Shopping centres, cinemas and amusement parks want to sell soft-serve ice cream without staff. They need an unattended vending kiosk that looks like a small house, so that children notice it across a hall. It freezes two mixes and serves either one, or a twist of both, in a paper cup. It offers six toppings, three dry and three sauces, and hands the cup out once the customer has paid by phone at the screen.

One attendant fills and washes it each day and has no tools for the parts that touch the mix. The kiosk stands indoors with its back to a wall. It arrives through service doors and runs from one 16 A outlet. We sell it to operators from a catalogue.

| Need | Target or limit |
|---|---|
| Volume | 200 a year |
| Cost | €6,500 to build; tooling below €30,000 in all |
| Standing size | 1,650 wide, 1,400 deep, 2,600 mm high at most |
| On the move | passes a door 1,200 x 2,000 mm; decoration may come off |
| Mass | 550 kg at most |
| Supply | 220 V single phase, 3,000 W peak |
| Room | 10 to 32 °C |
| Cup | paper, rim 78, height 62, nesting at 8 mm; 0.3 kg filled |
| Stock | 120 cups, 6 litres of each mix |
| Serving | 45 s; ten of one flavour in a row |
| Hand-out opening | between 750 and 1,200 mm above the floor; anything that closes it pushes with 30 N at most |
| Downward loads | 300 N on a side shelf, 150 N on the spoon holder, 100 N on whatever holds the cup |
| Leaning customer | 250 N on the front |
| Screen | 27-inch landscape touch monitor, 650 x 380 x 45 mm, VESA 100 |

---

**1. A house that comes apart at 1,670 mm**

The finished house is 1,480 wide, 1,240 deep and 2,275 mm high. In one piece it would not pass a 2,000 mm door. I therefore split it into a body 1,670 mm high, a bolted crown and a bolted roof. The crown is 1,140 mm deep and would leave only 30 mm a side in a 1,200 mm door, so it comes off too. The body measures 1,060 mm from the plinth's rear to the spoon tray, so it rolls through sideways.

The roof is 2 mm aluminium 5052 and its sheet weighs about 10.5 kg (1.97 m² x 2 mm x 2.68). In 1.5 mm steel it would weigh 23 kg, all of it lifted overhead. The roof overhangs the rear panels by 150 mm, so a wall can't block their air slots.

The body is a welded frame of S235 tube, 40 x 40 x 2, with 1.5 mm DC01 skins. Bolted aluminium profile would need no welding jig, but its metal and brackets cost more on each of 200 kiosks.

**2. Stations in a row, and a small carrier**

A cup visits the cup store at x = -460, the spouts around -38, the toppings from 265 to 494 and the hatch at 441 mm. A turntable through these points would be over 900 mm across, and there are less than 240 mm between the freezer's head and the door. A bought robot arm would reach them all but would take most of the €6,500. I choose a carriage with 850 mm of travel, a 240 mm lift and a 130 mm swinging arm. The swing moves the cup 185 mm forward, from spout to hatch. A third slide would do the same with another rail to keep clean.

- **Carriage:** about 5.3 kg at 3 m/s² needs 16 N plus friction. The NEMA 23 motor on a 100 mm-a-turn pulley is rated at 70 N, which is 1.1 of its 1.9 N m.
- **Lift:** about 20 N, or 120 N with the 100 N pull. The Tr12 x 3 screw is rated at 290 N. Its lead angle of 5° lies below the friction angle at a coefficient of 0.12, so it holds without a brake.
- **Swing:** 0.01 kg m² at 20 rad/s² needs 0.2 N m. The motor gives 1.1 N m through 3 to 1.
- **Beam:** aluminium tube 40 x 40 x 5. With the carrier and 100 N at mid-span it sags 0.2 mm.

**3. Two cylinders within 3,000 W**

Each cylinder has a 95 mm bore and 288 mm of length, or 2.0 litres less the beater. Ten 80 g servings at about 0.7 kg/l take 1.14 litres. Each beater has a 0.75 kW motor and a 7.5 to 1 worm reducer: 5.1 N m x 7.5 x 0.87 = 33 N m at 187 rpm.

Freezing takes 1,400 W for the compressor, about 1,000 W for one beater and at most 400 W for the 24 V supply, 2,800 W in all. The controls therefore freeze one cylinder at a time and hold the hopper unit off meanwhile. A twist turns both beaters, so the freezing unit must pause.

The hoppers have their own small condensing unit. The mix in them stays cooled when a stop button or an open door cuts the drives.

**4. Washing without tools**

The head is clear acrylic, so the attendant sees residue. Four star grips hold it. Each piston hangs on its actuator's ball by an open keyhole and comes away with the head. The beaters then pull out forward with their seals and scrapers. Metal that touches mix is stainless 304; scrapers, pistons and spouts are acetal.

**5. Cold air in, warm air out**

With the back to a wall, a condenser in an open cabinet would soon breathe its own heat. Each unit stands in its own duct. Air comes under the plinth, which ends 60 mm above the floor, through an opening in the cabinet's floor, and leaves through slots in the rear panel. A baffle with a foam gasket parts the two ends.

**6. 140 cups under a low ceiling**

One stack of 140 cups would be 139 x 8 + 62 = 1,174 mm high and go through the ceiling. Four clear tubes of 35 stand on a turret instead. Six geared cams round the rim hold the stack and strip off the lowest cup. Dry toppings come from three canisters with augers, sauces from three peristaltic pumps.

**7. A hatch that must not hurt**

A friction clutch slips at 0.2 N m. On a pulley radius of 9.55 mm that is 21 N, plus 2.5 N of shutter weight. A light curtain reverses the shutter. The cup rises through a keyhole in the chamber's floor, and the ring stops 68 mm above it. A hand could then reach down through the keyhole, so the carrier has no power unless the shutter and both doors are shut.

**8. Cables**

Mains gear sits on the left wall behind a partition and a hood, away from the hoppers; the breaker is on the partition's front. Leads reach the doors in loops at the hinges and the carrier through two drag chains. Frame, freezer, rear panels and doors are earthed.

**Making, at 200 a year**

- Sheet parts, except the head surround: laser-cut, then folded or rolled, with no stamping dies. Bends keep one radius per piece where they can.
- Frame, ribs and beam: sawn, then drilled in a jig.
- Head, slider and shafts: milled or turned.
- Hatch surround and spoon tray: moulded in ASA with 1.5° draft and 3 mm walls.
- Chimneys: rotation-moulded HDPE.
- Head surround: drawn over a punch.
- Cup cams: sintered PA12, since shelf, blade, wedge and gear are one piece.

**Assembly and service**

1. Weld and coat the frame; fit plinth, casters, light boxes and shelves.
2. Fit the electrics, hopper unit, cup store and toppings.
3. Build the freezer outside and charge its cylinder circuit. Slide it in from the front, bolt it down, then join the hopper unit's pipes and charge that circuit.
4. Fit console, beaters, head, drip tray, carrier and waste pan.
5. Hang the doors, then fit crown, roof and rear panels.

Daily work goes through the two front doors. Work behind the rear panels means rolling the kiosk off the wall.

**Check against the brief**

- **Standing size:** met, 1,480 x 1,240 x 2,275 mm.
- **Door:** met, 1,060 x 1,680 mm over the side door's upper bolt, with crown and roof off.
- **Mass:** to be weighed. The first estimate is 400 kg; the parts' volumes and catalogue weights give about 460 kg. The casters carry 250 kg each.
- **Power:** to be tested, with the compressor's start; 2,800 W while freezing, and it depends on the controls.
- **Room at 10 and 32 °C:** to be tested.
- **Cup and stock:** met, 140 cups and 7 litres of each mix in hoppers of 9.9.
- **Serving time:** to be tested. Moves add up to 22 s at rated speed, which leaves 23 s for drawing and ramps.
- **Ten in a row:** to be tested; the volume suffices for 80 g servings. The brief gives only 0.3 kg for a filled cup, so the buyer must confirm the portion.
- **Opening:** met, about 870 to 1,090 mm. Closing force is 23.5 N by calculation; the clutch setting is to be tested.
- **Side shelf:** 300 N at its edge pulls each of two M5 studs with 141 N; the welds are to be tested.
- **Spoon holder:** 150 N at its lip pulls each upper screw with about 95 N; their hold in ASA is to be tested.
- **Cup holder:** 100 N at the ring's far edge gives 126 MPa in the 22 x 6 arm (16.6 N m / 132 mm³), below 304's yield of about 205 MPa. The rail carriages' moment rating is to be checked.
- **Leaning customer:** one rib of the main door bows 0.7 mm; glass, screen and the side door, which has no ribs, are to be tested.
- **Screen:** met, on a VESA 100 bracket. Payment by phone isn't shown; its software must be proved on this screen.
- **Washing without tools:** missed at the two level probes and the drip tray. Each probe hangs in its hopper on an M4 cap screw, the tray hangs on two M5 screws, and all three have to be washed in place. Before release, knurled thumb screws of the same threads must replace these four, each probe's lead, now wired straight to the terminals behind the hood, must get a splash-proof plug beside its hopper, and a trial must show that the long tray then lifts out past the carrier. The model doesn't have these changes yet: it still shows the four original screws and the probe leads without plugs. Head, pistons, spouts, beaters and air tubes come out by hand.
- **Cost:** not costed, nor is the tooling: two injection moulds, a rotational mould, a punch and the jigs for welding and drilling. Quotes must settle both before release. The simple carrier, folded sheet and few moulds help to keep both low.

**Weak spots still open**

- The twist piston parts the flavours only by its close fit, so some may bleed across. If a trial shows it, the piston needs a moulded H seal.
- The screen starts 1,225 mm above the floor, too high for many wheelchair users. It must come lower; buyers have yet to say what reach their sites demand.
- R404A has a high warming potential and is barred in some markets. Kiosks sold there need circuits redesigned for a permitted refrigerant.
- A slit 10 mm high stays open under the large baffle, between the freezer's skids. A foam strip, not yet in the model, must close it.
- A cup spilt in the hatch can drip past the drip tray. A second tray has to be drawn below the chamber.
- The sauce bottles stand 800 mm behind the side door's face, a long reach over the toppings. If an attendant can't change them safely, they need a new place nearer the door, since the auger motors leave the rack only about 60 mm to move forward.

design.py (build123d, millimetres) builds the pieces and their assembly, and ends with product, the parts list, where each made piece names the folder of its shop programs. Its other words: bodies: what moves as one, the first standing still; joins: how the copies of a body hold; joints: a tree, each at 0 in the pose drawn; stops: copies that meet at the end of a range; couples: gears, screws, belts and cables; cables: drawn only; order: each copy with the way it comes from, and how far; show: about six seconds of the product at work; yearly: how many are made in a year; spec: the ratings, loads, sizes and flows of such a product; drives: what moves each axis; tools: tool points with their payload; unit: two parts of one bought reducer or screw. Part 1 of 8:

FILE: design.py
"""House-shaped soft-serve kiosk: twin freezer, cup store, three-axis cup carrier, six toppings and a hatch."""

from functools import cache
from math import acos, atan2, cos, degrees, hypot, pi, radians, sin, sqrt, tan

from build123d import *


RIGHT, LEFT, REAR, FRONT, UP, DOWN = (1, 0, 0), (-1, 0, 0), (0, 1, 0), (0, -1, 0), (0, 0, 1), (0, 0, -1)
CUT = Mode.SUBTRACT
BOTH = (-1, 1)
CLEAR = {3: 3.4, 4: 4.5, 5: 5.5, 6: 6.6, 8: 9}  # clearance holes, ISO 273 medium
PITCH = {3: 0.5, 4: 0.7, 5: 0.8, 6: 1, 8: 1.25}
STUD_HOLE = {5: 7}  # clears the flange of a weld stud
NUT_HOLE = {3: 5, 4: 6, 5: 7, 6: 9}  # for blind rivet nuts
PILOT = 3.2  # for tapping screws of 4.2
SPACER_D = 9
RIVET_NUTS = {3: (1.3, 3.7), 4: (1.2, 4.5), 5: (1.3, 5.5), 6: (1.7, 6.5)}  # as set: the collar behind the sheet, and the thread behind that
GROMMETS = {25: (19, 31), 40: (32, 48)}  # bore and flange, by the hole
CLIP_AXIS, CLIP_LEGS, LEAD_HOLE, LEAD_BUSH = (-14.5, 7.9), 2.8, 12, 6

# Plinth and frame
SHEET = 1.5
PLINTH_W, PLINTH_D, PLINTH_R = 1260, 1000, 60
PLINTH_Z0, PLINTH_Z1 = 60, 220
TUBE, TUBE_WALL, TUBE_R = 40, 2, 4
FRAME_X, FRAME_FRONT, FRAME_REAR = 598, -412, 468  # outer faces of the tubes
FRAME_Y, RAIL_X = (FRAME_FRONT + FRAME_REAR) / 2, FRAME_X - TUBE / 2
BODY_X, TOP_Z = FRAME_X + SHEET, 1670
CASTER_H, CASTER_HOLES, CASTER_PLATE, CASTER_PLATE_T = 100, 70, 130, 10
BASE_Z = CASTER_H + CASTER_PLATE_T
FLOOR_T = 2
FLOOR_Z = BASE_Z + TUBE + FLOOR_T
MID_RAIL_Z, UPPER_RAIL_Z = 914, 1440  # tops of the wall rails
RAIL_TOP_HOLES = [FRAME_Y + s * y for s in BOTH for y in (80, 170, 260, 340)]
RAIL_SIDE_HOLES = [FRAME_Y + y for y in (-370, -50, 0, 50, 370)]
TAB_Y = [FRAME_Y + s * 170 for s in BOTH]
PLINTH_SCREWS = [(s * RAIL_X, y) for s in BOTH for y in TAB_Y]
TAB_T, PLINTH_BEARER, PLINTH_BEARER_T, PLINTH_BEARER_X = 5, 30, 3, 380
PLINTH_BEARER_SCREWS = [(s * PLINTH_BEARER_X, y) for y in (FRAME_FRONT + TUBE / 2, FRAME_REAR - TUBE / 2) for s in BOTH]
SILL_H, DOOR_STOP_H, DOOR_STOP_T = 70, 100, 10
CASTERS = [(s * (FRAME_X - CASTER_PLATE / 2), y) for y in (FRAME_FRONT + CASTER_PLATE / 2, FRAME_REAR - CASTER_PLATE / 2) for s in BOTH]
REAR_PANEL_H, REAR_PANEL_Z = 722, (583, 1307)
REAR_SCREWS = [(s * RAIL_X, z) for s in BOTH for z in (-300, 0, 300)]
GLAND_AT, PLUG_Y = (-440, 395), 900  # the cord comes up through the floor
OUTLET_SLOT, OUTLET_PITCH, OUTLET_ROWS = (120, 10), 14, (-283, -151)  # behind the condensers
VENT_SLOT, VENT_PITCH, CABINET_VENT, ELECTRICS_VENT = (150, 9), 18, (110, 230, 42), (-375, 40, 7)  # middle and number of slots

# Ledge, header and roof
LEDGE_W, LEDGE_D, LEDGE_H, CROWN_R = 1400, 1140, 28, 35
HEADER_W, HEADER_D, HEADER_H = 1320, 1060, 174
HEADER_Z = TOP_Z + LEDGE_H
CORNICE_Z = HEADER_Z + HEADER_H
LEDGE_SCREWS = [(s * RAIL_X, FRAME_Y + y) for s in BOTH for y in (-340, 80, 340)]
ROOF_LEAD = (-480, 100)  # where the lighting lead passes the ceiling
ROOF_W, ROOF_D, ROOF_T, ROOF_BEND, ROOF_PITCH = 1480, 1240, 2, 4, 16
EAVE_Z, EAVE_H = 1914, 21
RIDGE_Z = EAVE_Z + ROOF_D / 2 * tan(radians(ROOF_PITCH))
RIDGE_TOP = RIDGE_Z - (ROOF_BEND + ROOF_T) * (1 / cos(radians(ROOF_PITCH)) - 1)
GABLE_SCREWS = [(y, CORNICE_Z + LEDGE_H / 2) for y in (-400, 400)]
CHIMNEY_X, CHIMNEY_W, CHIMNEY_CAP, CHIMNEY_POT = 575, 108, 142, 68
CHIMNEY_LEVELS = (2180, 2195, 2233, 2265)  # necking, underside and top of the cap, top of the pot
CHIMNEY_Y, CHIMNEY_SCREW, CHIMNEY_WALL = CHIMNEY_W / 2 + 3, 38, 3
CREST_L, CREST_H, CREST_PITCH = 1040, 96, 146
SIGN_X, SIGN_Y, SIGN_Z, SIGN_D, SIGN_RIM, SIGN_DEPTH, SIGN_POST = -424, -520, 2125, 300, 21, 50, 25
LETTER_Y, LETTER_Z, LETTER_BOARD_T, LETTER_T, LETTER_HALO = -515, 2060, 10, 15, 16
LETTER_FEET, FOOT_SCREWS, LETTER_SCREWS, LETTER_LEAD = (-87, 327), (-552, -572), (-60, 10), (120, -470)
BIG_DOT, SMALL_DOT = 31, 21
BIG_DOTS, SMALL_DOTS = [(-195, 32), (-200, -43), (32, 13), (227, 8)], [(-29, 34), (56, 65), (56, -39), (257, 58), (257, -39)]
STROKES = {  # bars of each lit character: middle, width, height, lean
    "left": [(-80, -6, 48, 164, 0), (-96, -70, 56, 36, 0), (-128, 20, 62, 30, -15), (-130, -18, 32, 76, -28), (-42, -32, 52, 72, 30)],
    "middle": [(111, 20, 42, 130, 0), (174, 20, 36, 130, 0), (141, 55, 118, 22, 0), (141, 22, 70, 14, 0), (141, -6, 70, 14, 0), (142, -40, 112, 26, 0), (108, -62, 34, 56, -40), (182, -62, 34, 56, 40)],
    "right": [(320, -1, 48, 174, 0), (396, -1, 48, 174, 0), (358, 36, 150, 32, 0), (360, -26, 152, 48, 0)],
}

# Light boxes: width, height, corner radius, border, depth
HEADER_BOX, HEADER_BOX_Z = (1126, 162, 42, 19, 25), 1786
SIDE_BOX, SIDE_BOX_Z = (660, 760, 25, 30, 25), 1242
HEADER_STUDS = [(x, s * (HEADER_BOX[1] / 2 - 7)) for x in (-480, 0, 480) for s in BOTH]
SIDE_STUDS = [(s * (SIDE_BOX[0] / 2 - 10), y) for s in BOTH for y in (-270, 270)]
OPAL_T, SIDE_LEAD, HEADER_LEAD = 3, (0, 300), (ROOF_LEAD[0], 0)
SHELF_Z, SHELF_OUT, SHELF_NOSE, SHELF_H, SHELF_L = 846, 96, 34, 132, 660
SHELF_STUDS = [(x, -30) for x in (-260, 260)]

# Doors, drawn on their outer face: x to the right, y up, z toward the customer
DOOR_Y, DOOR_Z0, DOOR_Z1, DOOR_R, DOOR_DEPTH = -470, 224, 1666, 40, 55
SEAM_X, SEAM_GAP = 302, 3
PIVOT_X, PIVOT_Y, DOOR_OPEN = 578, -448, 105  # concealed pivots
LUG_Z, LUG_T = (260, 1540), 10
FRAME_AT, FRAME_BOX = (-146, 943), (696, 1334, 25, 29, 20)
SCREEN_Z, SCREEN_OPENING, MONITOR = 1395, (610, 340), (650, 380, 45)
PANE_W, PANE_Z0, PANE_Z1, GRAPHIC_Z1, PANE_LAP, GLASS_T = 638, 305, 1183, 812, 7, 5
GRAPHIC_AT, GRAPHIC_LEAD = (FRAME_AT[0], (PANE_Z0 + GRAPHIC_Z1) / 2 - 7), (-280, -130)  # its light panel
SETTING_H = PANE_Z0 - PANE_LAP - (FRAME_AT[1] - FRAME_BOX[1] / 2 + SHEET)  # blocks under the glass
FRAME_STUDS = [(FRAME_AT[0] + s * 336, z) for s in BOTH for z in (320, 740, 1160, 1565)]
RIB_X, RIB_W, RIB_D = [FRAME_AT[0] + s * 365 for s in BOTH], 30, 50
BRACKET_SCREWS = [(x, SCREEN_Z + s * 45) for x in RIB_X for s in BOTH]
VESA = [(s * 50, t * 50) for s in BOTH for t in BOTH]  # VESA 100
COMPUTER_X, COMPUTER_HOLES = -190, [(s * 85, 0) for s in BOTH]
LOCK_AT, LOCK_PLATE, LOCK_AXIS = (274, 935), (32, 136), 40
NOTICE_AT, NOTICE = (455, 1410), (194, 505)
HATCH_X, HATCH_Z0, HATCH_Z1, HATCH_TOP, HATCH_FOOT, HATCH_RIM, HATCH_T = 441, 848, 1109, 202, 150, 21, 15
HATCH_SCREWS = [(s * 45, z) for s in BOTH for z in (HATCH_Z0 + HATCH_RIM / 2, HATCH_Z1 - HATCH_RIM / 2)]
TRAY_W, TRAY_H, TRAY_D, TRAY_Z = 236, 118, 90, 783
TRAY_POCKET, TRAY_SCREWS = 72, [(s * 70, y) for s in BOTH for y in (-34, 2)]
MOULD_WALL, DRAFT = 3, 1.5
BOLT_X, BOLT_Z, BOLT_OUT, BOLT_DRAW = 322, (290, 1600), -14, 20  # two bolts hold the side door to plinth and ceiling
BOLT_KEEP = (BOLT_X, DOOR_Y - BOLT_OUT)
DOOR_SWITCHES, SWITCH_RISE = (262, 350), 8

# Hatch shutter
SHUTTER_W, SHUTTER_T, SHUTTER_Z0, SHUTTER_Z1, SHUTTER_BACK, SHUTTER_LIFT = 190, 4, 866, 1102, -10, 230
GUIDE_X, GUIDE_T, GUIDE_Z0, GUIDE_Z1 = 105, 12, 855, 1385
GUIDE_BACK, STRIP_T = -SHEET - GUIDE_T, 2
CHAMBER_STUDS, BRIDGE_STUDS = (885, 1070), (1140, 1360)
CHAMBER_X, CHAMBER_BACK, CHAMBER_Z0, CHAMBER_Z1 = 88, -145, 860, 1097
BRIDGE_BACK, BRIDGE_T, BRIDGE_Z0, BRIDGE_Z1 = -41, 3, 1108, 1468
SHUTTER_PULLEYS, CLAMP_Z, SHUTTER_BELT_Z = (1128, 1435), 1160, -25.3
CLAMP_SCREWS = [(-22, s * 5.5) for s in BOTH]
SHUTTER_SWITCHES = [(-26, CLAMP_Z - 18), (-26, CLAMP_Z + SHUTTER_LIFT - 18)]
SHUTTER_STOPS = [(-16, CLAMP_Z - 14), (-16, CLAMP_Z + SHUTTER_LIFT + 14)]
BEAM_AT = (-75, 894)  # light beam on the chamber's right wall; it meets the cup below the ring
SOFT_EDGE, INTERLOCK_AT, INTERLOCK_MAGNET = (176, 8), (52, 1114), (52, 1126)
CURTAIN_Z0, CURTAIN_Z1, CURTAIN_PLANE, CURTAIN_SCREWS = 869, 1089, -23, [(z, -35) for z in CHAMBER_STUDS]

# Freezer, drawn from the middle of the face that its head seals on
FREEZER_AT = (-38, -180, 910)
FREEZER_X, FASCIA_Y, SKIN, POST_REAR, FREEZER_REAR, DECK_Z = 250, 24, 1.2, 323, 605, 318
SKID_T, SKID_W, SKID_X, SKID_WINDOWS = 10, 116, 226, ((175, 280), (340, 525))
SKID_Z = FLOOR_Z + SKID_T - FREEZER_AT[2]
ANGLE, ANGLE_T, POST_HOLE_X = 30, 5, 233
TRAY_LEVEL, FASCIA_LEVEL, DRIVE_LEVELS, BRACKET_LEVELS, PANEL_LEVELS = -284, -132, (-45, 45), (175, 255), (-610, -132, 255)
HOLD_DOWNS = [(s * 270, y) for s in BOTH for y in (80, 560)]
BARREL_X, BARREL_BORE, BARREL_D, BARREL_L, CAP_Y = 65, 95, 100, 300, 288
BULKHEAD_Y = (FASCIA_Y + SKIN + ANGLE_T, 295)
FEED_Y, FEED_D, FEED_BORE = 272, 20, 16
COIL_TUBE, COIL_PITCH, COIL_TURNS, COIL_Y, COIL_TAIL = 9.5, 13, 14.5, 65, 110
COIL_R = (BARREL_D + COIL_TUBE) / 2 + 0.05
MANIFOLD_Z, LINE_Z, LINE_Y = -125, -380, 628
HOPPER_X, HOPPER_W, HOPPER_Y0, HOPPER_Y1, HOPPER_Z, HOPPER_R = 105, 190, 62, 362, 140, 15  # 10 litres each to the brim, filled to 7
PROBE_Y, PROBE_REACH, PROBE_FOOT = HOPPER_Y1 + 22, 47, 10
PLATE_W, PLATE_H, PLATE_R, PLATE_T = 280, 128, 16, 8
SURROUND_W, SURROUND_H, SURROUND_R, SURROUND_SLOPE = 352, 196, 44, 24
HEAD_STUDS = [(s * 120, t * 49) for s in BOTH for t in BOTH]
HEAD_FLANGE, HEAD_T, HEAD_BOSS = 18, 50, 46
HEAD_HOLE, HEAD_SINK = 8.5, 2  # the studs centre the head and the beaters' bushes; a countersink clears each stud's flange
HEAD_SWITCH_Z, CODED_MAGNET = 43, (12, 12)  # behind the middle piston
PISTON_X, PISTON_Y, PISTON_BORE, PISTON_STROKE = (-68, 0, 68), -30, 28, 25
PISTON_Z0, PISTON_Z1, PISTON_RING, PISTON_PIN = -53, 125, 20, 113
SEAT_BORE, SEAT_Z0, SEAT_Z1, NOSE_RING, OUTLET_BORE = 24, -56, -43, -48, 21  # the nose ring leaves its seat below the ports
PORT_Z, TWIST_AT = -33, (50, -20)  # the twist ports start clear of the O-ring grooves and slant down
BALL_D, BALL_NECK, ROD_END = 10, 6, 129
SPOUT_EYE = -258
ACTUATOR_Z, ACTUATOR_BACK, ACTUATOR_BRIDGE_T = 155, -12, 4
ACTUATOR_HOLES = [(14, -8), (-14, 108)]
CONSOLE_X, CONSOLE_Y, CONSOLE_Z, CONSOLE_LAP = 260, -100, 102, 50
CONSOLE_SCREWS, CONSOLE_PLUGS = [(s * 150, 38) for s in BOTH], [(s * 244, 146) for s in BOTH]
FASCIA_LEAD = (-160, 290)
DECK_NUTS = CONSOLE_SCREWS + [(s * HOPPER_X, PROBE_Y) for s in BOTH]
KEYS_W, KEYS_Z0, KEYS_Z1, KEYS_LEAD = 460, 112, 300, (-150, 220)
SPIDER_Y, SPIDER_T, HELIX_R, HELIX_ROD, HELIX_PITCH, HELIX_TURNS, BLADE_T = (76, 156, 236), 6, 30, 8, 80, 2, 5
FLIGHT_Y, FLIGHT_T, FLIGHT_GAP, FLIGHT_LEAN = (15, 35, 55), 3, 0.7, 12
DRIVE_PILOT = 50  # H7 in the drive plate, for the cylinders' caps and the reducers' spigots
DRIVE_T, WORM_OFFSET, REDUCER_W, MOTOR_FLANGE_Z, WORM_RATIO = 6, 50, 88, -100, 7.5
REDUCER_Y = POST_REAR + DRIVE_T + REDUCER_W / 2
REDUCER_HOLES = [(s * 30, t * 30) for s in BOTH for t in BOTH]
IEC_HOLES = [(50 * cos(radians(a)), 50 * sin(radians(a))) for a in range(45, 360, 90)]  # IEC 80 B14
# Condensing units: width, depth, height, hole pitches, fan, compressor
BIG_UNIT, BIG_UNIT_Y = (420, 460, 330, 390, 400, 254, (235, 180, 220)), 350
SMALL_UNIT, SMALL_UNIT_AT = (290, 380, 220, 260, 320, 172, (190, 150, 165)), (400, 210)
BIG_FEET, SMALL_FEET = ([(s * unit[3] / 2, t * unit[4] / 2) for s in BOTH for t in BOTH] for unit in (BIG_UNIT, SMALL_UNIT))
# Each condenser has its own duct from an opening in the floor to slots in the rear panel
DUCT_FRONT, DUCT_REAR, DUCT_TOP, DECK_T, DECK_LIP, DECK_TABS, BAFFLE_TABS = -65, 645, -410, 1, 24, (-30, 590), (50, 290)
INLET_SCREWS = [(s * 200, DUCT_TOP + 14) for s in BOTH]
SMALL_DUCT_X, SMALL_DUCT_H, SMALL_DUCT_FRONT, SMALL_DUCT_REAR, SMALL_DUCT_PORT = 148, 233, -320, 255, (-100, 222)
SMALL_DUCT_SCREWS, GASKET, GASKET_T, DECK_PORT = [(s * 110, SMALL_DUCT_FRONT - 17) for s in BOTH], 12, 11, (-112, 612)
DRIP_X0, DRIP_X1, DRIP_D, DRIP_Z, DRIP_FALL, DRAIN_X, DRAIN_L = -520, 520, 120, 570, 1, -500, 20
BIN_AT, BIN, BIN_Z, STAND_T = (-440, -70), (176, 325, 150), 385, 2  # EN 631, GN 1/3; it slides out over the carrier's belt
STAND_X, STAND_FOOT, STAND_LEDGE, STAND_L, BIN_EYE_Z = 96, 112, 40, 340, 105
BIN_EYE_LIFT = 2.4  # the level switch stands on a nut, near the pan's sloping wall
STAND_SCREWS, BIN_BACK = [(s * (STAND_FOOT - 7.5), t * 130) for s in BOTH for t in BOTH], BIN[1] / 2 + 1
FLOOR_SCREWS = [(at[0] + x, at[1] + y) for at, holes in ((BIN_AT, STAND_SCREWS), (SMALL_UNIT_AT, SMALL_DUCT_SCREWS)) for x, y in holes]

# Cup carrier
TRAVEL, LIFT, SWING, ARM = 425, 240, (-120, 60), 130
SWING_Y = FREEZER_AT[1] + PISTON_Y - ARM
HATCH_SWING = -115
PARK_X = round(HATCH_X + ARM * sin(radians(HATCH_SWING)))
BEAM, BEAM_WALL, BEAM_L, BEAM_Y, BEAM_Z = 40, 5, 950, SWING_Y + 22, 340
RAIL_H, RAIL_PITCH, RUNNER_L, RUNNER_HOLES = 28, 60, 61.4, [(s * 13, t * 13) for s in BOTH for t in BOTH]  # profile rail 15
X_RAIL_HOLES, Z_RAIL_HOLES = 15, 5
BUFFER_X, BUFFER_Z = (half + RUNNER_L / 2 + 7.5 for half in (TRAVEL, LIFT / 2))
FOOT_T, FOOT_Y = 5, BEAM_Y + BEAM / 2
PULLEY_X, PULLEY_Z, BELT_Y = 515, 345, FOOT_Y + 23
FOOT_BOLTS, FOOT_STUDS = [(448, 310), (448, 330), (466, 320)], [(440, FOOT_Y + 32), (525, FOOT_Y + 32)]
BEAM_STUDS = [(s * x, y) for s in BOTH for x, y in FOOT_STUDS]
X_HOME = (-428, 331)
SADDLE_Z, SADDLE_T = BEAM_Z + RAIL_H, 8
BELT_SCREWS = [(s * 12, BELT_Y - SWING_Y + t * 12.5) for s in BOTH for t in BOTH]
COLUMN_X0, COLUMN_X1, COLUMN_Y, COLUMN_T, COLUMN_TOP = -57, 15, -60, 12, 728
COLUMN_FOOT_SCREWS, COLUMN_TOP_SCREWS = (-45, -20, 5), (-50, -28)
SLIDER_Z, SCREW_AT, Z_HOME = 440, (-45, -30), (-45, 402)
SLIDER_H, SLIDER_DECK, SLIDER_BACK, SLIDER_TOWER = 50, 8, 24, (-19, 33)
SLIDER_SEAT = 27.98  # N7 for a bearing 6001
SWING_MOTOR_X, SWING_TAKE_UP = 58.6, 3  # centres of a 200 mm GT2 belt on 20 and 60 teeth; the motor slides to tighten it
HANGER_T, HANGER_Y, HANGER_SCREWS, HANGER_CLIP = 3, -27, [(0, -40), (16, -40)], (8, 282)
TROUGH_X0, TROUGH_X1, TROUGH_W, TROUGH_H, TROUGH_T = 22, 510, 24, 34, 2
X_CHAIN_FIXED, X_CHAIN_MOVING, X_CHAIN_LOOP, X_CHAIN_HOLES = (40, FLOOR_Z + 12), (38, 268), 480, [(s * 7, 13) for s in BOTH]
Z_CHAIN_Y, Z_CHAIN_FIXED, Z_CHAIN_MOVING, Z_CHAIN_LOOP, Z_CHAIN_HOLES = COLUMN_Y - COLUMN_T / 2, 576, 16, 630, [(-24, 0), (-14, 0)]
Z_CHAIN_R, Z_CHAIN_MIDDLE = 38, 8  # bend radius, and the middle line over an end link's tail
CHAIN_BRACKET_X, CHAIN_BRACKET_T, CHAIN_BRACKET_SCREWS = COLUMN_X1 + 2 * (Z_CHAIN_R + Z_CHAIN_MIDDLE), 2, [(25, -8), (25, 12)]
NEMA23 = [(s * 23.57, t * 23.57) for s in BOTH for t in BOTH]  # NEMA 23 flange
NEMA17 = [(s * 15.5, t * 15.5) for s in BOTH for t in BOTH]  # NEMA 17 flange
NUT_SCREWS, COVER_SCREWS, SWING_HOME = [(SCREW_AT[0], SCREW_AT[1] + s * 14) for s in BOTH], [(25, 16), (25, -2)], (-10, -25)
ARM_Z, ARM_T, RING_BORE, RING_D = 689, 6, 68, 88

# Cup store, drawn from the underside of the dropper
CUP_RIM, CUP_TOP, CUP_FOOT, CUP_H, CUP_BEAD, CUP_PITCH, CUPS_SEEN = 78, 72, 58, 62, 2.5, 8, 22
STORE_SWING = 30
STORE_AT = (-460, SWING_Y + ARM * cos(radians(STORE_SWING)), 822)
DROPPER_D, DROPPER_BASE_T, STORE_DECK_T = 160, 6, 4
STORE_DECK_Z = MID_RAIL_Z - STORE_AT[2]
RING_TEETH, CAM_TEETH, PINION_TEETH = 96, 18, 28  # module 1
CAM_R, PINION_R, CAM_DISC, CAM_SHELF_Z = (RING_TEETH + CAM_TEETH) / 2, (RING_TEETH + PINION_TEETH) / 2, 20.5, 43
CAM_LEAF, WEDGE_ANGLE = 3, 20
CAM_END_ROOM, CAM_STUB = 1, 3.8  # under the deck; a cam that lifts by it keeps its stub below the waiting cups
DROPPER_POSTS = [(69 * cos(radians(a)), 69 * sin(radians(a))) for a in (30, 150, 270)]
TURRET_R, TURRET_ANGLE, TURRET_D, CUP_TUBE_D, CUP_TUBE_L = 76, 65, 250, 90, 340  # 35 cups a tube, and 180 of room to load them
TURRET_AT = (TURRET_R * cos(radians(TURRET_ANGLE)), TURRET_R * sin(radians(TURRET_ANGLE)))
TURRET_DISCS = (STORE_DECK_Z + 7, STORE_DECK_Z + CUP_TUBE_L - 30)
STORE_SCREWS = [(-RAIL_X - STORE_AT[0], FRAME_Y - y - STORE_AT[1]) for y in (80, 170, 260)]
CUP_EYE = (92, 0)
CAM_SWITCH, CAM_LEAD, CAM_FLAG_Z = (CAM_R + 12, -15), (60, -35), STORE_DECK_Z - 14
INDEX_SWITCH, INDEX_R, STAR_T = (TURRET_AT[0] - 42, TURRET_AT[1]), 29.5, 2
PARTITION_X, PARTITION_Z0, PARTITION_Z1, PARTITION_LEAD = -298, 625, UPPER_RAIL_Z, (-500, 800)
PARTITION_Y, BREAKER_AT, BREAKER_HOLES, SERVICE_KEY = 2, (-365, 715), [(0, s * 66) for s in BOTH], (-450, 690)
PARTITION_SCREWS = [(TUBE - FRAME_X + SHEET, RAIL_SIDE_HOLES[1], z - TUBE / 2) for z in (MID_RAIL_Z, UPPER_RAIL_Z)]
WORM_HOLES = [(x, s * 15) for x in (-35, 13) for s in BOTH]

# Toppings
SHELF_T, TOPPING_X, TOPPING_Y, AUGER_Z, MOTOR_WALL_Y = 4, (265, 345, 425), FREEZER_AT[1] + PISTON_Y, 947, 47
CANISTER_Y0, CANISTER_Y1, CANISTER_H, CANISTER_LEAN, TROUGH_R = -150, 28, 180, 6.5, 16
CANISTER_SCREW = (28, -166)
TOPPING_SHELF_X, NOZZLES = 221, [(474, -238), (474, -216), (494, -227)]  # beside the canisters, which slide out forward
PUMP_X, PUMP_WALL_Y, PUMP_Z, BOTTLE_Y = (340, 430, 515), 170, 965, 330
STOP_BUTTON = (520, -150)
TOPPING_SCREWS, RACK_SCREWS = [(RAIL_X, FRAME_Y - y) for y in (80, 170, 260)], [(RAIL_X, FRAME_Y + y) for y in (170, 260, 340)]

# Electrical plate, drawn on its face
PANEL_W, PANEL_H, PANEL_T = 410, 566, 2
PANEL_SCREWS = [(s * 185, t * (UPPER_RAIL_Z - MID_RAIL_Z) / 2) for s in BOTH for t in BOTH]
DIN_Y, DIN_SCREWS = -175, (-140, 140)
SUPPLY_AT, SUPPLY_HOLES = (-80, -30), [(s * 75, t * 25) for s in BOTH for t in BOTH]
INVERTERS, INVERTER_HOLES = [(75, -20), (157, -20)], [(0, s * 76) for s in BOTH]
DRIVERS, DRIVER_HOLES = [(x, 160) for x in (60, 110, 160)], [(0, s * 56) for s in BOTH]
BOARD_AT, BOARD_W, BOARD_H, BOARD_T, BOARD_STANDOFF = (-90, 150), 180, 130, 1.6, 10
MOTOR_PLUGS, SIGNAL_PLUGS = ([(12 * k + (0 if k < 0 else 12), t * 57) for k in range(-n, n)] for n, t in ((5, 1), (6, -1)))  # JST VH on the bridges, PH for RS-485 and steps, else XH
PLATE_EARTHS, RIB_EARTH, BRIDGE_EARTH, LUG_RING = [(x, 232) for x in (135, 160, 185)], SCREEN_Z + 100, (40, 1330), 0.8
FLOOR_EARTH, FREEZER_EARTH, REAR_EARTH = (-480, 230), (480, -400), (-480, 0)
FLOOR_CLIP, RIB_CLIP, BRIDGE_CLIP = (0, -360), 1580, (55, 1420)
FUSES_X = -128
STORE_PLUGS, SUPPLY_PLUG = [(-82, 28), (-82, -8)], (80, 0)
SENSOR_PLUGS = [(x, -33) for x in (-54, -42, -30, -18, 18)]
HOOD_X, HOOD_Z0, HOOD_PORTS, HOOD_LEAD = -296.5, 1200, [(-490, 110), (-470, 330)], (270, 1270)
HOOD_SCREWS = [(-RAIL_X, FRAME_Y + y) for y in (80, 170, 340)]
BOARD_HOLES = [(x, t * (BOARD_H / 2 - 5)) for x in (5 - BOARD_W / 2, 0, BOARD_W / 2 - 5) for t in BOTH]

# Where each module's own coordinates lie in the kiosk
HERE = Location()
DOOR = Location(Plane.XZ.offset(-DOOR_Y))
HATCH = DOOR * Pos(HATCH_X, 0)
HEADER = Location(Plane.XZ.offset(HEADER_D / 2)) * Pos(0, HEADER_BOX_Z)
WALLS = [Location(Plane((s * BODY_X, 0, 0), (0, s, 0), (s, 0, 0))) for s in BOTH]
BACK = Location(Plane((0, FRAME_REAR + SHEET, 0), RIGHT, FRONT))
SIGN = Location(Plane.XZ.offset(-SIGN_Y - SIGN_DEPTH / 2)) * Pos(SIGN_X, SIGN_Z)
LETTERS = Location(Plane.XZ.offset(-LETTER_Y)) * Pos(0, LETTER_Z)
FREEZER = Pos(*FREEZER_AT)
BARRELS = [FREEZER * Pos(s * BARREL_X, 0, 0) for s in BOTH]
CARRIER = Pos(PARK_X, SWING_Y, 0)
SLIDER = CARRIER * Pos(0, 0, SLIDER_Z)
STORE = Pos(*STORE_AT)
TURRET = STORE * Pos(*TURRET_AT) * Rot(0, 0, TURRET_ANGLE + 180)
CANISTERS = [Pos(x, 0, AUGER_Z) for x in TOPPING_X]
PANEL = Location(Plane((TUBE - FRAME_X + PANEL_T, FRAME_Y + 185, (MID_RAIL_Z + UPPER_RAIL_Z - TUBE) / 2), REAR, RIGHT))
ALONG_Y = Location(Plane((0, 0, 0), RIGHT, REAR))  # lays a turned piece's axis front to rear


# ---------------------------------------------------------------- Sketching and drilling

def corners(points):
    """For each (x, y, radius) of a closed polygon: where its rounding starts, its middle, and where it ends."""
    for before, here, after in zip(points[-1:] + points[:-1], points, points[1:] + points[:1]):
        p, radius = Vector(*here[:2]), here[2] if len(here) > 2 else 0
        a, b = (Vector(*before[:2]) - p).normalized(), (Vector(*after[:2]) - p).normalized()
        half = acos(max(-1, min(1, a.dot(b)))) / 2
        yield (p + a * (radius / tan(half)), p + (a + b).normalized() * (radius / sin(half) - radius), p + b * (radius / tan(half))) if radius else (p, None, p)


def outline(*points):
    """A polygon of (x, y) or (x, y, corner radius)."""
    rounds, edges = list(corners(list(points))), []
    for (start, middle, end), following in zip(rounds, rounds[1:] + rounds[:1]):
        if middle is not None:
            edges.append(Edge.make_three_point_arc(start, middle, end))
        if (following[0] - end).length > 1e-6:
            edges.append(Edge.make_line(end, following[0]))
    return Face(Wire(edges))


def folded(t, *points):
    """Section of a folded sheet: points of one face, the metal to their left; a third number is the inside radius, else t."""
    ways = [(Vector(*b[:2]) - Vector(*a[:2])).normalized() for a, b in zip(points, points[1:])]
    near, far = [], []
    for k, point in enumerate(points):
        a, b = ways[max(k - 1, 0)], ways[min(k, len(ways) - 1)]
        across = Vector(-a.Y - b.Y, a.X + b.X) * (t / (1 + a.dot(b)))
        inside, turn = point[2] if len(point) > 2 else t, a.cross(b).Z
        radii = (0, 0) if abs(turn) < 1e-9 else (inside + t, inside) if turn > 0 else (inside, inside + t)
        near.append((*point[:2], radii[0]))
        far.append((point[0] + across.X, point[1] + across.Y, radii[1]))
    return outline(*near, *far[::-1])


def hat(t, foot, wall, base, crown, radius=None):
    """A hat section: feet at base out to foot, walls outside at wall, the crown's outer face at crown, below the feet."""
    r = radius or t
    return folded(t, (-foot, base - t), (-wall, base - t, r), (-wall, crown, r), (wall, crown, r), (wall, base - t, r), (foot, base - t))


def at_y(y):
    """The plane x, z at y; a positive extrusion goes to the front."""
    return Plane.XZ.offset(-y)


def pierce(points, d):
    """Round holes in the open sketch."""
    with Locations(*points):
        Circle(d / 2, mode=CUT)


def window(x0, x1, y0, y1, radius=0, mode=CUT):
    """A rectangle between four edges, cut from the open sketch."""
    add(outline((x0, y0, radius), (x1, y0, radius), (x1, y1, radius), (x0, y1, radius)), mode=mode)


def block(x0, x1, y0, y1, z0, z1, mode=Mode.ADD):
    with Locations(((x0 + x1) / 2, (y0 + y1) / 2, (z0 + z1) / 2)):
        Box(abs(x1 - x0), abs(y1 - y0), abs(z1 - z0), mode=mode)


def pins(points, way, d, length, mode=Mode.ADD):
    with Locations(*[Plane(p, z_dir=way) for p in points]):
        Cylinder(d / 2, length, align=(Align.CENTER, Align.CENTER, Align.MIN), mode=mode)


def drill(points, way, d, depth, point=False, lead=0):
    """Holes from the points along way; point leaves the drill's cone, lead a chamfer at the mouth."""
    pins(points, way, d, depth, CUT)
    low = (Align.CENTER, Align.CENTER, Align.MIN)
    if point:
        with Locations(*[Plane(Vector(p) + Vector(way).normalized() * depth, z_dir=way) for p in points]):
            Cone(d / 2, 0, d / 2 / tan(radians(59)), align=low, mode=CUT)
    if lead:
        with Locations(*[Plane(p, z_dir=way) for p in points]):
            Cone(d / 2 + lead, d / 2, lead, align=low, mode=CUT)


def tap(points, way, d, depth):
    """Blind threads, with the core hole drilled three pitches deeper."""
    drill(points, way, d, depth)
    drill(points, way, d - PITCH[d], depth + 3 * PITCH[d], point=True)


def turn(*profile):
    """Revolves (radius, z) about z into the open part."""
    revolve(Plane.XZ * outline(*profile), Axis.Z)


def shifted(at, points):
    return [(at[0] + x, at[1] + y) for x, y in points]


def level(points, z):
    return [(x, y, z) for x, y in points]


def upright(points, y):
    return [(x, y, z) for x, z in points]


def seats(frames, way, points):
    """Places for fasteners whose heads look along way, in one module's coordinates or in several."""
    return [frame * Location(Plane(p, z_dir=way)) for frame in (frames if isinstance(frames, list) else [frames]) for p in points]


def facing(at, way, x):
    return Location(Plane(at, x, way))


def roof_z(y):
    return RIDGE_Z - abs(y) * tan(radians(ROOF_PITCH))


def roof_normal(side):
    return (0, side * sin(radians(ROOF_PITCH)), cos(radians(ROOF_PITCH)))


def gear(teeth, phase=0, backlash=0.2):
    """Involute spur gear of module 1 and 20 degrees; phase is the angle of one tooth's middle."""
    pitch, tip, root = teeth / 2, teeth / 2 + 1, teeth / 2 - 1.25
    base = pitch * cos(radians(20))
    involute = lambda r: sqrt(max(r * r / base / base - 1, 0)) - acos(min(base / r, 1))
    half = lambda r: (pi / 2 - backlash) / teeth + involute(pitch) - involute(r)
    polar = lambda r, a: Vector(r * cos(a), r * sin(a))
    flank, edges = (root, pitch - 0.15, tip), []
    for k in range(teeth):
        a, step = radians(phase) + 2 * pi * k / teeth, 2 * pi / teeth
        edges += [Edge.make_three_point_arc(*[polar(r, a - half(r)) for r in flank]),
                  Edge.make_line(polar(tip, a - half(tip)), polar(tip, a + half(tip))),
                  Edge.make_three_point_arc(*[polar(r, a + half(r)) for r in flank[::-1]]),
                  Edge.make_line(polar(root, a + half(root)), polar(root, a + step - half(root)))]
    return Face(Wire(edges))


@cache
def square_tube(w, h, wall, r, length):
    """A sawn length of box section, from z = 0."""
    with BuildPart() as tube:
        with BuildSketch():
            RectangleRounded(w, h, r)
            RectangleRounded(w - 2 * wall, h - 2 * wall, r - wall, mode=CUT)
        extrude(amount=length)
    return tube.part


@cache
def round_tube(d, wall, length):
    with BuildPart() as tube:
        with BuildSketch():
            Circle(d / 2)
            Circle(d / 2 - wall, mode=CUT)
        extrude(amount=length)
    return tube.part


def bent_tube(d, wall, radius, *points):
    with BuildPart() as tube:
        with BuildLine() as path:
            FilletPolyline(*points, radius=radius)
        with BuildSketch(Plane(points[0], z_dir=Vector(points[1]) - Vector(points[0]))):
            Circle(d / 2)
            Circle(d / 2 - wall, mode=CUT)
        sweep(path=path.line)
    return tube.part


def wound(d, wall, radius, pitch, turns, tail=0):
    """Rod or tube wound right-handed about z from (radius, 0, 0), in half turns, with a straight tail at each end."""
    halves = [Edge.make_helix(pitch, pitch / 2, radius).moved(Pos(0, 0, k * pitch / 2) * Rot(0, 0, 180 * k)) for k in range(round(2 * turns))]
    with BuildPart() as coil:
        with BuildSketch(Plane(halves[0] @ 0, z_dir=REAR)):
            Circle(d / 2)
            if wall:
                Circle(d / 2 - wall, mode=CUT)
        sweep(path=Wire(halves), is_frenet=True)
        if tail:
            extrude(coil.faces().filter_by(GeomType.PLANE), tail)
    return coil.part


def half_band(w, d, r, h):
    """Half of a band round a rounded rectangle; two are welded end to end."""
    with BuildPart() as band:
        with BuildSketch():
            add(folded(SHEET, (-w / 2, 0), (-w / 2, -d / 2, r - SHEET), (w / 2, -d / 2, r - SHEET), (w / 2, 0)))
        extrude(amount=h)
    return band.part


@cache
def plate(w, h, r, t):
    """A plain rounded rectangle, from z = 0."""
    with BuildPart() as flat:
        with BuildSketch():
            RectangleRounded(w, h, r)
        extrude(amount=t)
    return flat.part


@cache
def disc(d, t, bore=0):
    with BuildPart() as flat:
        with BuildSketch():
            Circle(d / 2)
            if bore:
                Circle(bore / 2, mode=CUT)
        extrude(amount=t)
    return flat.part


# ---------------------------------------------------------------- Frame, panels and plinth

def frame_tube(length):
    return square_tube(TUBE, TUBE, TUBE_WALL, TUBE_R, length)


@cache
def make_front_upright():
    with BuildPart() as tube:
        add(frame_tube(TOP_Z - BASE_Z))
        drill([(0, TUBE / 2, 100)], FRONT, 3.5, TUBE_WALL)  # vent for welding
    return tube.part


@cache
def make_rear_upright():
    with BuildPart() as tube:
        add(frame_tube(TOP_Z - BASE_Z))
        drill([(0, TUBE / 2, z + dz - BASE_Z) for z in REAR_PANEL_Z for x, dz in REAR_SCREWS if x > 0], FRONT, NUT_HOLE[5], TUBE_WALL)
    return tube.part


@cache
def make_cross_tube():  # lies along z, its drilled faces at -y and +x
    with BuildPart() as tube:
        add(frame_tube(2 * (FRAME_X - TUBE)))
        drill([(-SWITCH_RISE, -TUBE / 2, FRAME_X - TUBE + x) for x in DOOR_SWITCHES], REAR, NUT_HOLE[3], TUBE_WALL)
        drill([(TUBE / 2, 0, FRAME_X - TUBE + s * PLINTH_BEARER_X) for s in BOTH], LEFT, NUT_HOLE[5], TUBE_WALL)
    return tube.part


@cache
def make_wall_rail():  # one pattern of holes serves base, walls and top
    start = FRAME_FRONT + TUBE
    with BuildPart() as tube:
        add(frame_tube(FRAME_REAR - TUBE - start))
        drill([(0, TUBE / 2, y - start) for y in RAIL_TOP_HOLES], FRONT, NUT_HOLE[5], TUBE_WALL)
        drill([(TUBE / 2, 0, y - start) for y in RAIL_SIDE_HOLES], LEFT, NUT_HOLE[5], TUBE_WALL)
    return tube.part


@cache
def make_bearer():  # carries the freezer
    start = FRAME_FRONT + TUBE
    with BuildPart() as tube:
        add(frame_tube(FRAME_REAR - TUBE - start))
        drill([(0, -TUBE / 2, FREEZER_AT[1] + y - start) for x, y in HOLD_DOWNS if x > 0], REAR, NUT_HOLE[6], TUBE_WALL)
    return tube.part


@cache
def make_caster_plate():
    with BuildPart() as pad:
        with BuildSketch():
            RectangleRounded(CASTER_PLATE, CASTER_PLATE, TUBE_R)
            with GridLocations(CASTER_HOLES, CASTER_HOLES, 2, 2):
                Circle(4, mode=CUT)
        extrude(amount=CASTER_PLATE_T)
    return pad.part


def make_floor():
    x, y = FREEZER_AT[:2]
    front, skids, coil = y + DUCT_FRONT + 4, y + FASCIA_Y - 2, y + BIG_UNIT_Y - BIG_UNIT[1] / 2 - 6
    wide, narrow = FREEZER_X - 10, SKID_X - SKID_W / 2 - 4
    with BuildPart() as floor:
        with BuildSketch():
            window(-FRAME_X, FRAME_X, FRAME_FRONT, FRAME_REAR, mode=Mode.ADD)
            with Locations(*[(s * FRAME_X, end) for s in BOTH for end in (FRAME_FRONT, FRAME_REAR)]):
                Rectangle(2 * TUBE + 1, 2 * TUBE + 1, mode=CUT)
            pierce(shifted(FREEZER_AT, HOLD_DOWNS), 14)
            pierce([FLOOR_CLIP, *FLOOR_SCREWS], NUT_HOLE[5])
            pierce([FLOOR_EARTH], 4)
            pierce([GLAND_AT], 20.5)
            pierce(BEAM_STUDS + shifted(SMALL_UNIT_AT, SMALL_FEET), 8)  # clinch studs
            half = [(wide, front, 6), (wide, skids, 6), (narrow, skids, 6), (narrow, coil, 6)]  # inlets of the two ducts
            add(outline(*[(x + u, v, r) for u, v, r in half], *[(x - u, v, r) for u, v, r in half[::-1]]), mode=CUT)
            with Locations(SMALL_UNIT_AT):
                window(13 - SMALL_DUCT_X, SMALL_DUCT_X - 13, SMALL_DUCT_FRONT + 6, -SMALL_UNIT[1] / 2 - 8, 6)
        extrude(amount=FLOOR_T)
    return floor.part


@cache
def make_sill():  # closes the cabinet to the plinth's hollow
    with BuildPart() as sill:
        with BuildSketch():
            window(TUBE - FRAME_X, FRAME_X - TUBE, 0, SILL_H, mode=Mode.ADD)
        extrude(amount=SHEET)
    return sill.part


@cache
def make_door_stop():  # keeps the feet of both doors out of the carrier's way
    with BuildPart() as stop:
        with BuildSketch():
            add(outline((-20, 0), (20, 0), (20, DOOR_STOP_H, 5), (-20, DOOR_STOP_H, 5)))
        extrude(amount=DOOR_STOP_T)
    return stop.part


@cache
def make_side_panel():  # x along the depth, y up
    front = DOOR_Y + DOOR_R + SEAM_GAP
    with BuildPart() as panel:
        with BuildSketch():
            add(outline((FRAME_FRONT, BASE_Z + 20), (FRAME_REAR + SHEET, BASE_Z + 20), (FRAME_REAR + SHEET, TOP_Z), (front, TOP_Z), (front, DOOR_Z0), (FRAME_FRONT, DOOR_Z0)))
            pierce(shifted((0, SIDE_BOX_Z), SIDE_STUDS), CLEAR[5])
            pierce(shifted((0, SHELF_Z), SHELF_STUDS), STUD_HOLE[5])
            pierce(shifted((0, SIDE_BOX_Z), [SIDE_LEAD]), LEAD_HOLE)
        extrude(amount=SHEET)
    return panel.part


def rear_panel(slot, pitch, fields):
    with BuildPart() as panel:
        with BuildSketch():
            RectangleRounded(2 * FRAME_X - 1, REAR_PANEL_H, 2)
            pierce(REAR_SCREWS, CLEAR[6])
            pierce([REAR_EARTH], 4)
            for x, y, count in fields:
                with Locations((x, y)):
                    with GridLocations(pitch, 1, count, 1):
                        SlotOverall(*slot, rotation=90, mode=CUT)
        extrude(amount=SHEET)
    return panel.part


def make_lower_rear_panel():  # lets the condensers' air out
    return rear_panel(OUTLET_SLOT, OUTLET_PITCH, [*[(FREEZER_AT[0], y, 35) for y in OUTLET_ROWS], (SMALL_UNIT_AT[0], OUTLET_ROWS[0], 20)])


def make_upper_rear_panel():
    return rear_panel(VENT_SLOT, VENT_PITCH, [CABINET_VENT, ELECTRICS_VENT])


def vent_mesh(x, y, count):  # its weave is left off
    return plate(VENT_PITCH * count + 10, VENT_SLOT[0] + 20, 3, 0.5).moved(Pos(x, y))


@cache
def make_plinth_band():
    return half_band(PLINTH_W, PLINTH_D, PLINTH_R, PLINTH_Z1 - PLINTH_Z0 - SHEET)


def make_plinth_cap():
    with BuildPart() as cap:
        with BuildSketch():
            RectangleRounded(PLINTH_W, PLINTH_D, PLINTH_R)
            window(-BODY_X - 0.5, BODY_X + 0.5, FRAME_FRONT - 1, FRAME_REAR + 2.5)
            pierce([BOLT_KEEP], 10)
        extrude(amount=SHEET)
    return cap.part


@cache
def make_plinth_tab():
    with BuildPart() as tab:
        with BuildSketch():
            add(outline((-16, -25, 5), (PLINTH_W / 2 - SHEET - RAIL_X, -25), (PLINTH_W / 2 - SHEET - RAIL_X, 25), (-16, 25, 5)))
            pierce([(0, 0)], CLEAR[6])
        extrude(amount=TAB_T)
    return tab.part


def angle_section(leg, t):
    return outline((0, 0), (leg, 0), (leg, t), (t, t), (t, leg), (0, leg))


PLINTH_BEARER_L, PLINTH_BEARER_EDGE = PLINTH_D - 2 * SHEET, 17


@cache
def make_plinth_bearer():  # runs under both cross tubes and carries a foot on the front or rear ledge
    with BuildPart() as bearer:
        with BuildSketch():
            add(angle_section(PLINTH_BEARER, PLINTH_BEARER_T))
        extrude(amount=PLINTH_BEARER_L)
        drill([(PLINTH_BEARER_EDGE, 0, y + PLINTH_BEARER_L / 2) for x, y in PLINTH_BEARER_SCREWS if x > 0], REAR, CLEAR[6], PLINTH_BEARER_T)
    return bearer.part


# ---------------------------------------------------------------- Ledge, header and roof

def make_ledge_plate():  # also the cabinet's ceiling
    with BuildPart() as ledge:
        with BuildSketch():
            RectangleRounded(LEDGE_W, LEDGE_D, CROWN_R)
            pierce(LEDGE_SCREWS, CLEAR[6])
            pierce([ROOF_LEAD], 25)
            pierce([BOLT_KEEP], 10)
        extrude(amount=SHEET)
    return ledge.part


@cache
def make_ledge_band():
    return half_band(LEDGE_W, LEDGE_D, CROWN_R, LEDGE_H - 2 * SHEET)


@cache
def make_cornice_band():
    with BuildPart() as band:
        add(half_band(LEDGE_W, LEDGE_D, CROWN_R, LEDGE_H - SHEET))
        for s in BOTH:
            drill([(s * LEDGE_W / 2, y, z - CORNICE_Z - SHEET) for y, z in GABLE_SCREWS if y < 0], (-s, 0, 0), CLEAR[5], SHEET)
    return band.part


@cache
def make_ledge_ring():  # top of the ledge, and underside of the cornice
    with BuildPart() as ring:
        with BuildSketch():
            RectangleRounded(LEDGE_W, LEDGE_D, CROWN_R)
            RectangleRounded(HEADER_W - 30, HEADER_D - 30, CROWN_R - 15, mode=CUT)
        extrude(amount=SHEET)
    return ring.part


def make_header_back():
    return half_band(HEADER_W, HEADER_D, CROWN_R, HEADER_H)


def make_header_front():
    middle = HEADER_BOX_Z - HEADER_Z
    with BuildPart() as band:
        add(make_header_back())
        drill(upright(shifted((0, middle), HEADER_STUDS), -HEADER_D / 2), REAR, CLEAR[5], SHEET)
        drill(upright(shifted((0, middle), [HEADER_LEAD]), -HEADER_D / 2), REAR, LEAD_HOLE, SHEET)
    return band.part


def rim_face(w, h, r, border, depth):
    with BuildPart() as face:
        with BuildSketch():
            RectangleRounded(w, h, r)
            RectangleRounded(w - 2 * border, h - 2 * border, max(r - border, 4), mode=CUT)
        extrude(amount=SHEET)
    return face.part


def rim_band(w, h, r, border, depth):
    return half_band(w, h, r, depth - SHEET)


def pane(w, h, r, border, t):
    """What lies behind a rim, and laps it by PANE_LAP."""
    return plate(w - 2 * (border - PANE_LAP), h - 2 * (border - PANE_LAP), max(r - border + PANE_LAP, 4), t)


def make_header_rim():
    return rim_face(*HEADER_BOX)


@cache
def make_header_rim_band():
    return rim_band(*HEADER_BOX)


def make_header_opal():
    return pane(*HEADER_BOX[:4], OPAL_T)


@cache
def spacer(length):  # round a rim's stud
    with BuildPart() as sleeve:
        with BuildSketch():
            Circle(SPACER_D / 2)
            Circle(STUD_HOLE[5] / 2, mode=CUT)
        extrude(amount=length)
    return sleeve.part


@cache
def make_rim_spacer():
    return spacer(SIDE_BOX[4] - SHEET)


@cache
def make_frame_spacer():
    return spacer(FRAME_BOX[4] - SHEET)


@cache
def make_side_rim():
    return rim_face(*SIDE_BOX)


@cache
def make_side_rim_band():
    return rim_band(*SIDE_BOX)


@cache
def make_side_opal():
    return pane(*SIDE_BOX[:4], OPAL_T)


def light_panel(face, lead):
    """A bought LED panel; a moulded bush takes its lead through the sheet behind it."""
    with BuildPart() as panel:
        add(face)
        pins(level([lead], 0), DOWN, LEAD_HOLE - 2, LEAD_BUSH)
    return panel.part


@cache
def box_light(box, lead):
    return light_panel(pane(*box[:4], box[4] - SHEET - OPAL_T), lead)


def graphic_light():
    return light_panel(plate(PANE_W, GRAPHIC_Z1 - PANE_Z0 - 14, 3, 8), GRAPHIC_LEAD)

SHELF_FACE = [(0, -SHELF_H), (SHELF_OUT, -SHELF_NOSE, 4), (SHELF_OUT, 0, 4), (0, 0)]  # out from the wall, down from the top


@cache
def make_shelf():  # x out from the wall, y up
    with BuildPart() as shelf:
        with BuildSketch():
            add(folded(SHEET, (SHEET, SHEET - SHELF_H), *SHELF_FACE[1:]))
        extrude(amount=SHELF_L / 2 - SHEET, both=True)
    return shelf.part


@cache
def make_shelf_end():
    with BuildPart() as end:
        with BuildSketch():
            add(outline(*[(*p[:2], p[2] + SHEET) if len(p) > 2 else p for p in SHELF_FACE]))
        extrude(amount=SHEET)
    return end.part


@cache
def make_shelf_back():
    with BuildPart() as back:
        with BuildSketch():
            window(SHEET - SHELF_L / 2, SHELF_L / 2 - SHEET, -60, -SHEET, mode=Mode.ADD)
        extrude(amount=SHEET)
    return back.part


def make_roof():  # its tiles are printed; square corners at the eaves
    with BuildPart() as roof:
        with BuildSketch(Plane.YZ):
            add(folded(ROOF_T, (ROOF_D / 2, EAVE_Z - EAVE_H), (ROOF_D / 2, EAVE_Z, ROOF_BEND), (0, RIDGE_Z, ROOF_BEND), (-ROOF_D / 2, EAVE_Z, ROOF_BEND), (-ROOF_D / 2, EAVE_Z - EAVE_H)))
        extrude(amount=ROOF_W / 2 - ROOF_T, both=True)
        into = lambda side: tuple(-v for v in roof_normal(side))
        drill([(x, y, roof_z(y)) for x in LETTER_FEET for y in FOOT_SCREWS], into(-1), NUT_HOLE[4], ROOF_T)
        for x, y, d in ((SIGN_X, SIGN_Y, 14), (*LETTER_LEAD, 25)):  # leads of the signs, the second with its plug
            drill([(x, y, roof_z(y))], into(-1), d, ROOF_T)
        drill([(s * CHIMNEY_X + t * CHIMNEY_SCREW, CHIMNEY_Y, roof_z(CHIMNEY_Y)) for s in BOTH for t in BOTH], into(1), CLEAR[4], ROOF_T)
    return roof.part


@cache
def make_barge_board():
    r = ROOF_BEND + ROOF_T
    with BuildPart() as board:
        with BuildSketch():
            add(outline((ROOF_D / 2, -EAVE_H), (ROOF_D / 2, 0, r), (0, RIDGE_Z - EAVE_Z, r), (-ROOF_D / 2, 0, r), (-ROOF_D / 2, -EAVE_H), (20 - ROOF_D / 2, -EAVE_H), (0, RIDGE_Z - EAVE_Z - EAVE_H - 6), (ROOF_D / 2 - 20, -EAVE_H)))
        extrude(amount=ROOF_T)
    return board.part


@cache
def make_gable():
    half, under = LEDGE_D / 2 - CROWN_R - 2, ROOF_T / cos(radians(ROOF_PITCH))
    with BuildPart() as gable:
        with BuildSketch():
            add(outline((half, CORNICE_Z + SHEET), (half, roof_z(half) - under), (0, RIDGE_Z - under, ROOF_BEND), (-half, roof_z(half) - under), (-half, CORNICE_Z + SHEET)))
            pierce(GABLE_SCREWS, NUT_HOLE[4])
        extrude(amount=ROOF_T)
    return gable.part


def make_cresting():  # rings and arches along the ridge
    ring, bar = 32, 8
    with BuildPart() as crest:
        with BuildSketch():
            with Locations((0, CREST_H - ring)):
                with GridLocations(CREST_PITCH, 1, 7, 1):
                    Circle(ring)
                    Circle(ring - bar, mode=CUT)
            with Locations((0, -18)):
                with GridLocations(CREST_PITCH, 1, 6, 1):
                    Circle(CREST_PITCH / 2 + 3)
                with GridLocations(CREST_PITCH, 1, 6, 1):
                    Circle(CREST_PITCH / 2 + 3 - bar, mode=CUT)
            window(-CREST_L, CREST_L, -120, 0)
            window(-CREST_L / 2, CREST_L / 2, 0, bar, mode=Mode.ADD)
            window(-3.05 * CREST_PITCH, 3.05 * CREST_PITCH, CREST_H / 2 - bar - 1, CREST_H / 2 + 2, mode=Mode.ADD)
            for s in BOTH:
                add(outline((s * (CREST_L / 2 - 36), 0), (s * CREST_L / 2, 0), (s * CREST_L / 2, CREST_H - 8), (s * (CREST_L / 2 - 5), CREST_H - 8)))
        extrude(amount=3)
    return crest.part


def chimney_form(inset):
    """The chimney's outside, or at inset its hollow."""
    neck, under, top, pot = (z - roof_z(CHIMNEY_Y) for z in CHIMNEY_LEVELS)
    normal = Vector(roof_normal(1))
    steps = ((CHIMNEY_W, -30, under), (CHIMNEY_W + 10, neck + inset, top - 10), (CHIMNEY_CAP, under + inset, top - inset), (CHIMNEY_POT, top - 10, pot - inset))
    with BuildPart() as form:
        for w, z0, z1 in steps:
            with BuildSketch(Plane.XY.offset(z0)):
                RectangleRounded(w - 2 * inset, w - 2 * inset, 12 - inset)
            extrude(amount=z1 - z0)
        split(bisect_by=Plane(normal * inset, z_dir=normal), keep=Keep.TOP)
        fillet(form.faces().filter_by(Plane(z_dir=normal, origin=(0, 0, 0)))[0].edges(), 4 - inset)
        for k, radius in enumerate((3.5, 6, 6, 6)):  # necking, under and over the cap, top of the pot
            ledge = lambda: form.faces().filter_by(Plane.XY).sort_by(Axis.Z)[k]
            fillet(ledge().outer_wire().edges(), radius - inset)
            if k < 3:
                fillet(ledge().inner_wires()[0].edges(), 1 + inset)
    return form.part


@cache
def make_chimney():  # origin on the roof, under its middle
    outside, hollow = chimney_form(0), chimney_form(CHIMNEY_WALL)
    with BuildPart() as chimney:
        add(outside)
        add(hollow, mode=CUT)
        drill([(s * CHIMNEY_SCREW, 0, 0) for s in BOTH], roof_normal(1), NUT_HOLE[4], CHIMNEY_WALL + 1)
    return chimney.part


POST_H = SIGN_Z - SIGN_D / 2 - roof_z(SIGN_Y)


def make_sign_post():  # origin on the roof
    with BuildPart() as post:
        block(-SIGN_POST / 2, SIGN_POST / 2, -SIGN_POST / 2, SIGN_POST / 2, -10, POST_H)
        drill([(0, 0, POST_H)], DOWN, 10, POST_H + 10)  # lead of the light
        split(bisect_by=Plane((0, 0, 0), z_dir=roof_normal(-1)), keep=Keep.TOP)
    return post.part


def make_sign_drum():  # the seam is at the top
    with BuildPart() as drum:
        with BuildSketch():
            Circle(SIGN_D / 2)
            Circle(SIGN_D / 2 - ROOF_T, mode=CUT)
            add(outline((0, 0), (0.2, SIGN_D), (-0.2, SIGN_D)), mode=CUT)
        extrude(amount=SIGN_DEPTH - OPAL_T)
        drill([(0, -SIGN_D / 2 - 1, SIGN_DEPTH / 2)], REAR, 10, 5)
    return drum.part


def make_sign_back():
    return disc(SIGN_D - 2 * ROOF_T - 0.2, ROOF_T)


def make_sign_face():
    return disc(SIGN_D - 2 * ROOF_T - 0.4, OPAL_T)


def make_sign_ring():
    return disc(SIGN_D, OPAL_T, SIGN_D - 2 * SIGN_RIM)


def strokes(bars, grow=0):
    for x, y, w, h, lean in bars:
        with Locations((x, y)):
            RectangleRounded(w + 2 * grow, h + 2 * grow, min(w, h) * 0.3 + grow, rotation=lean)
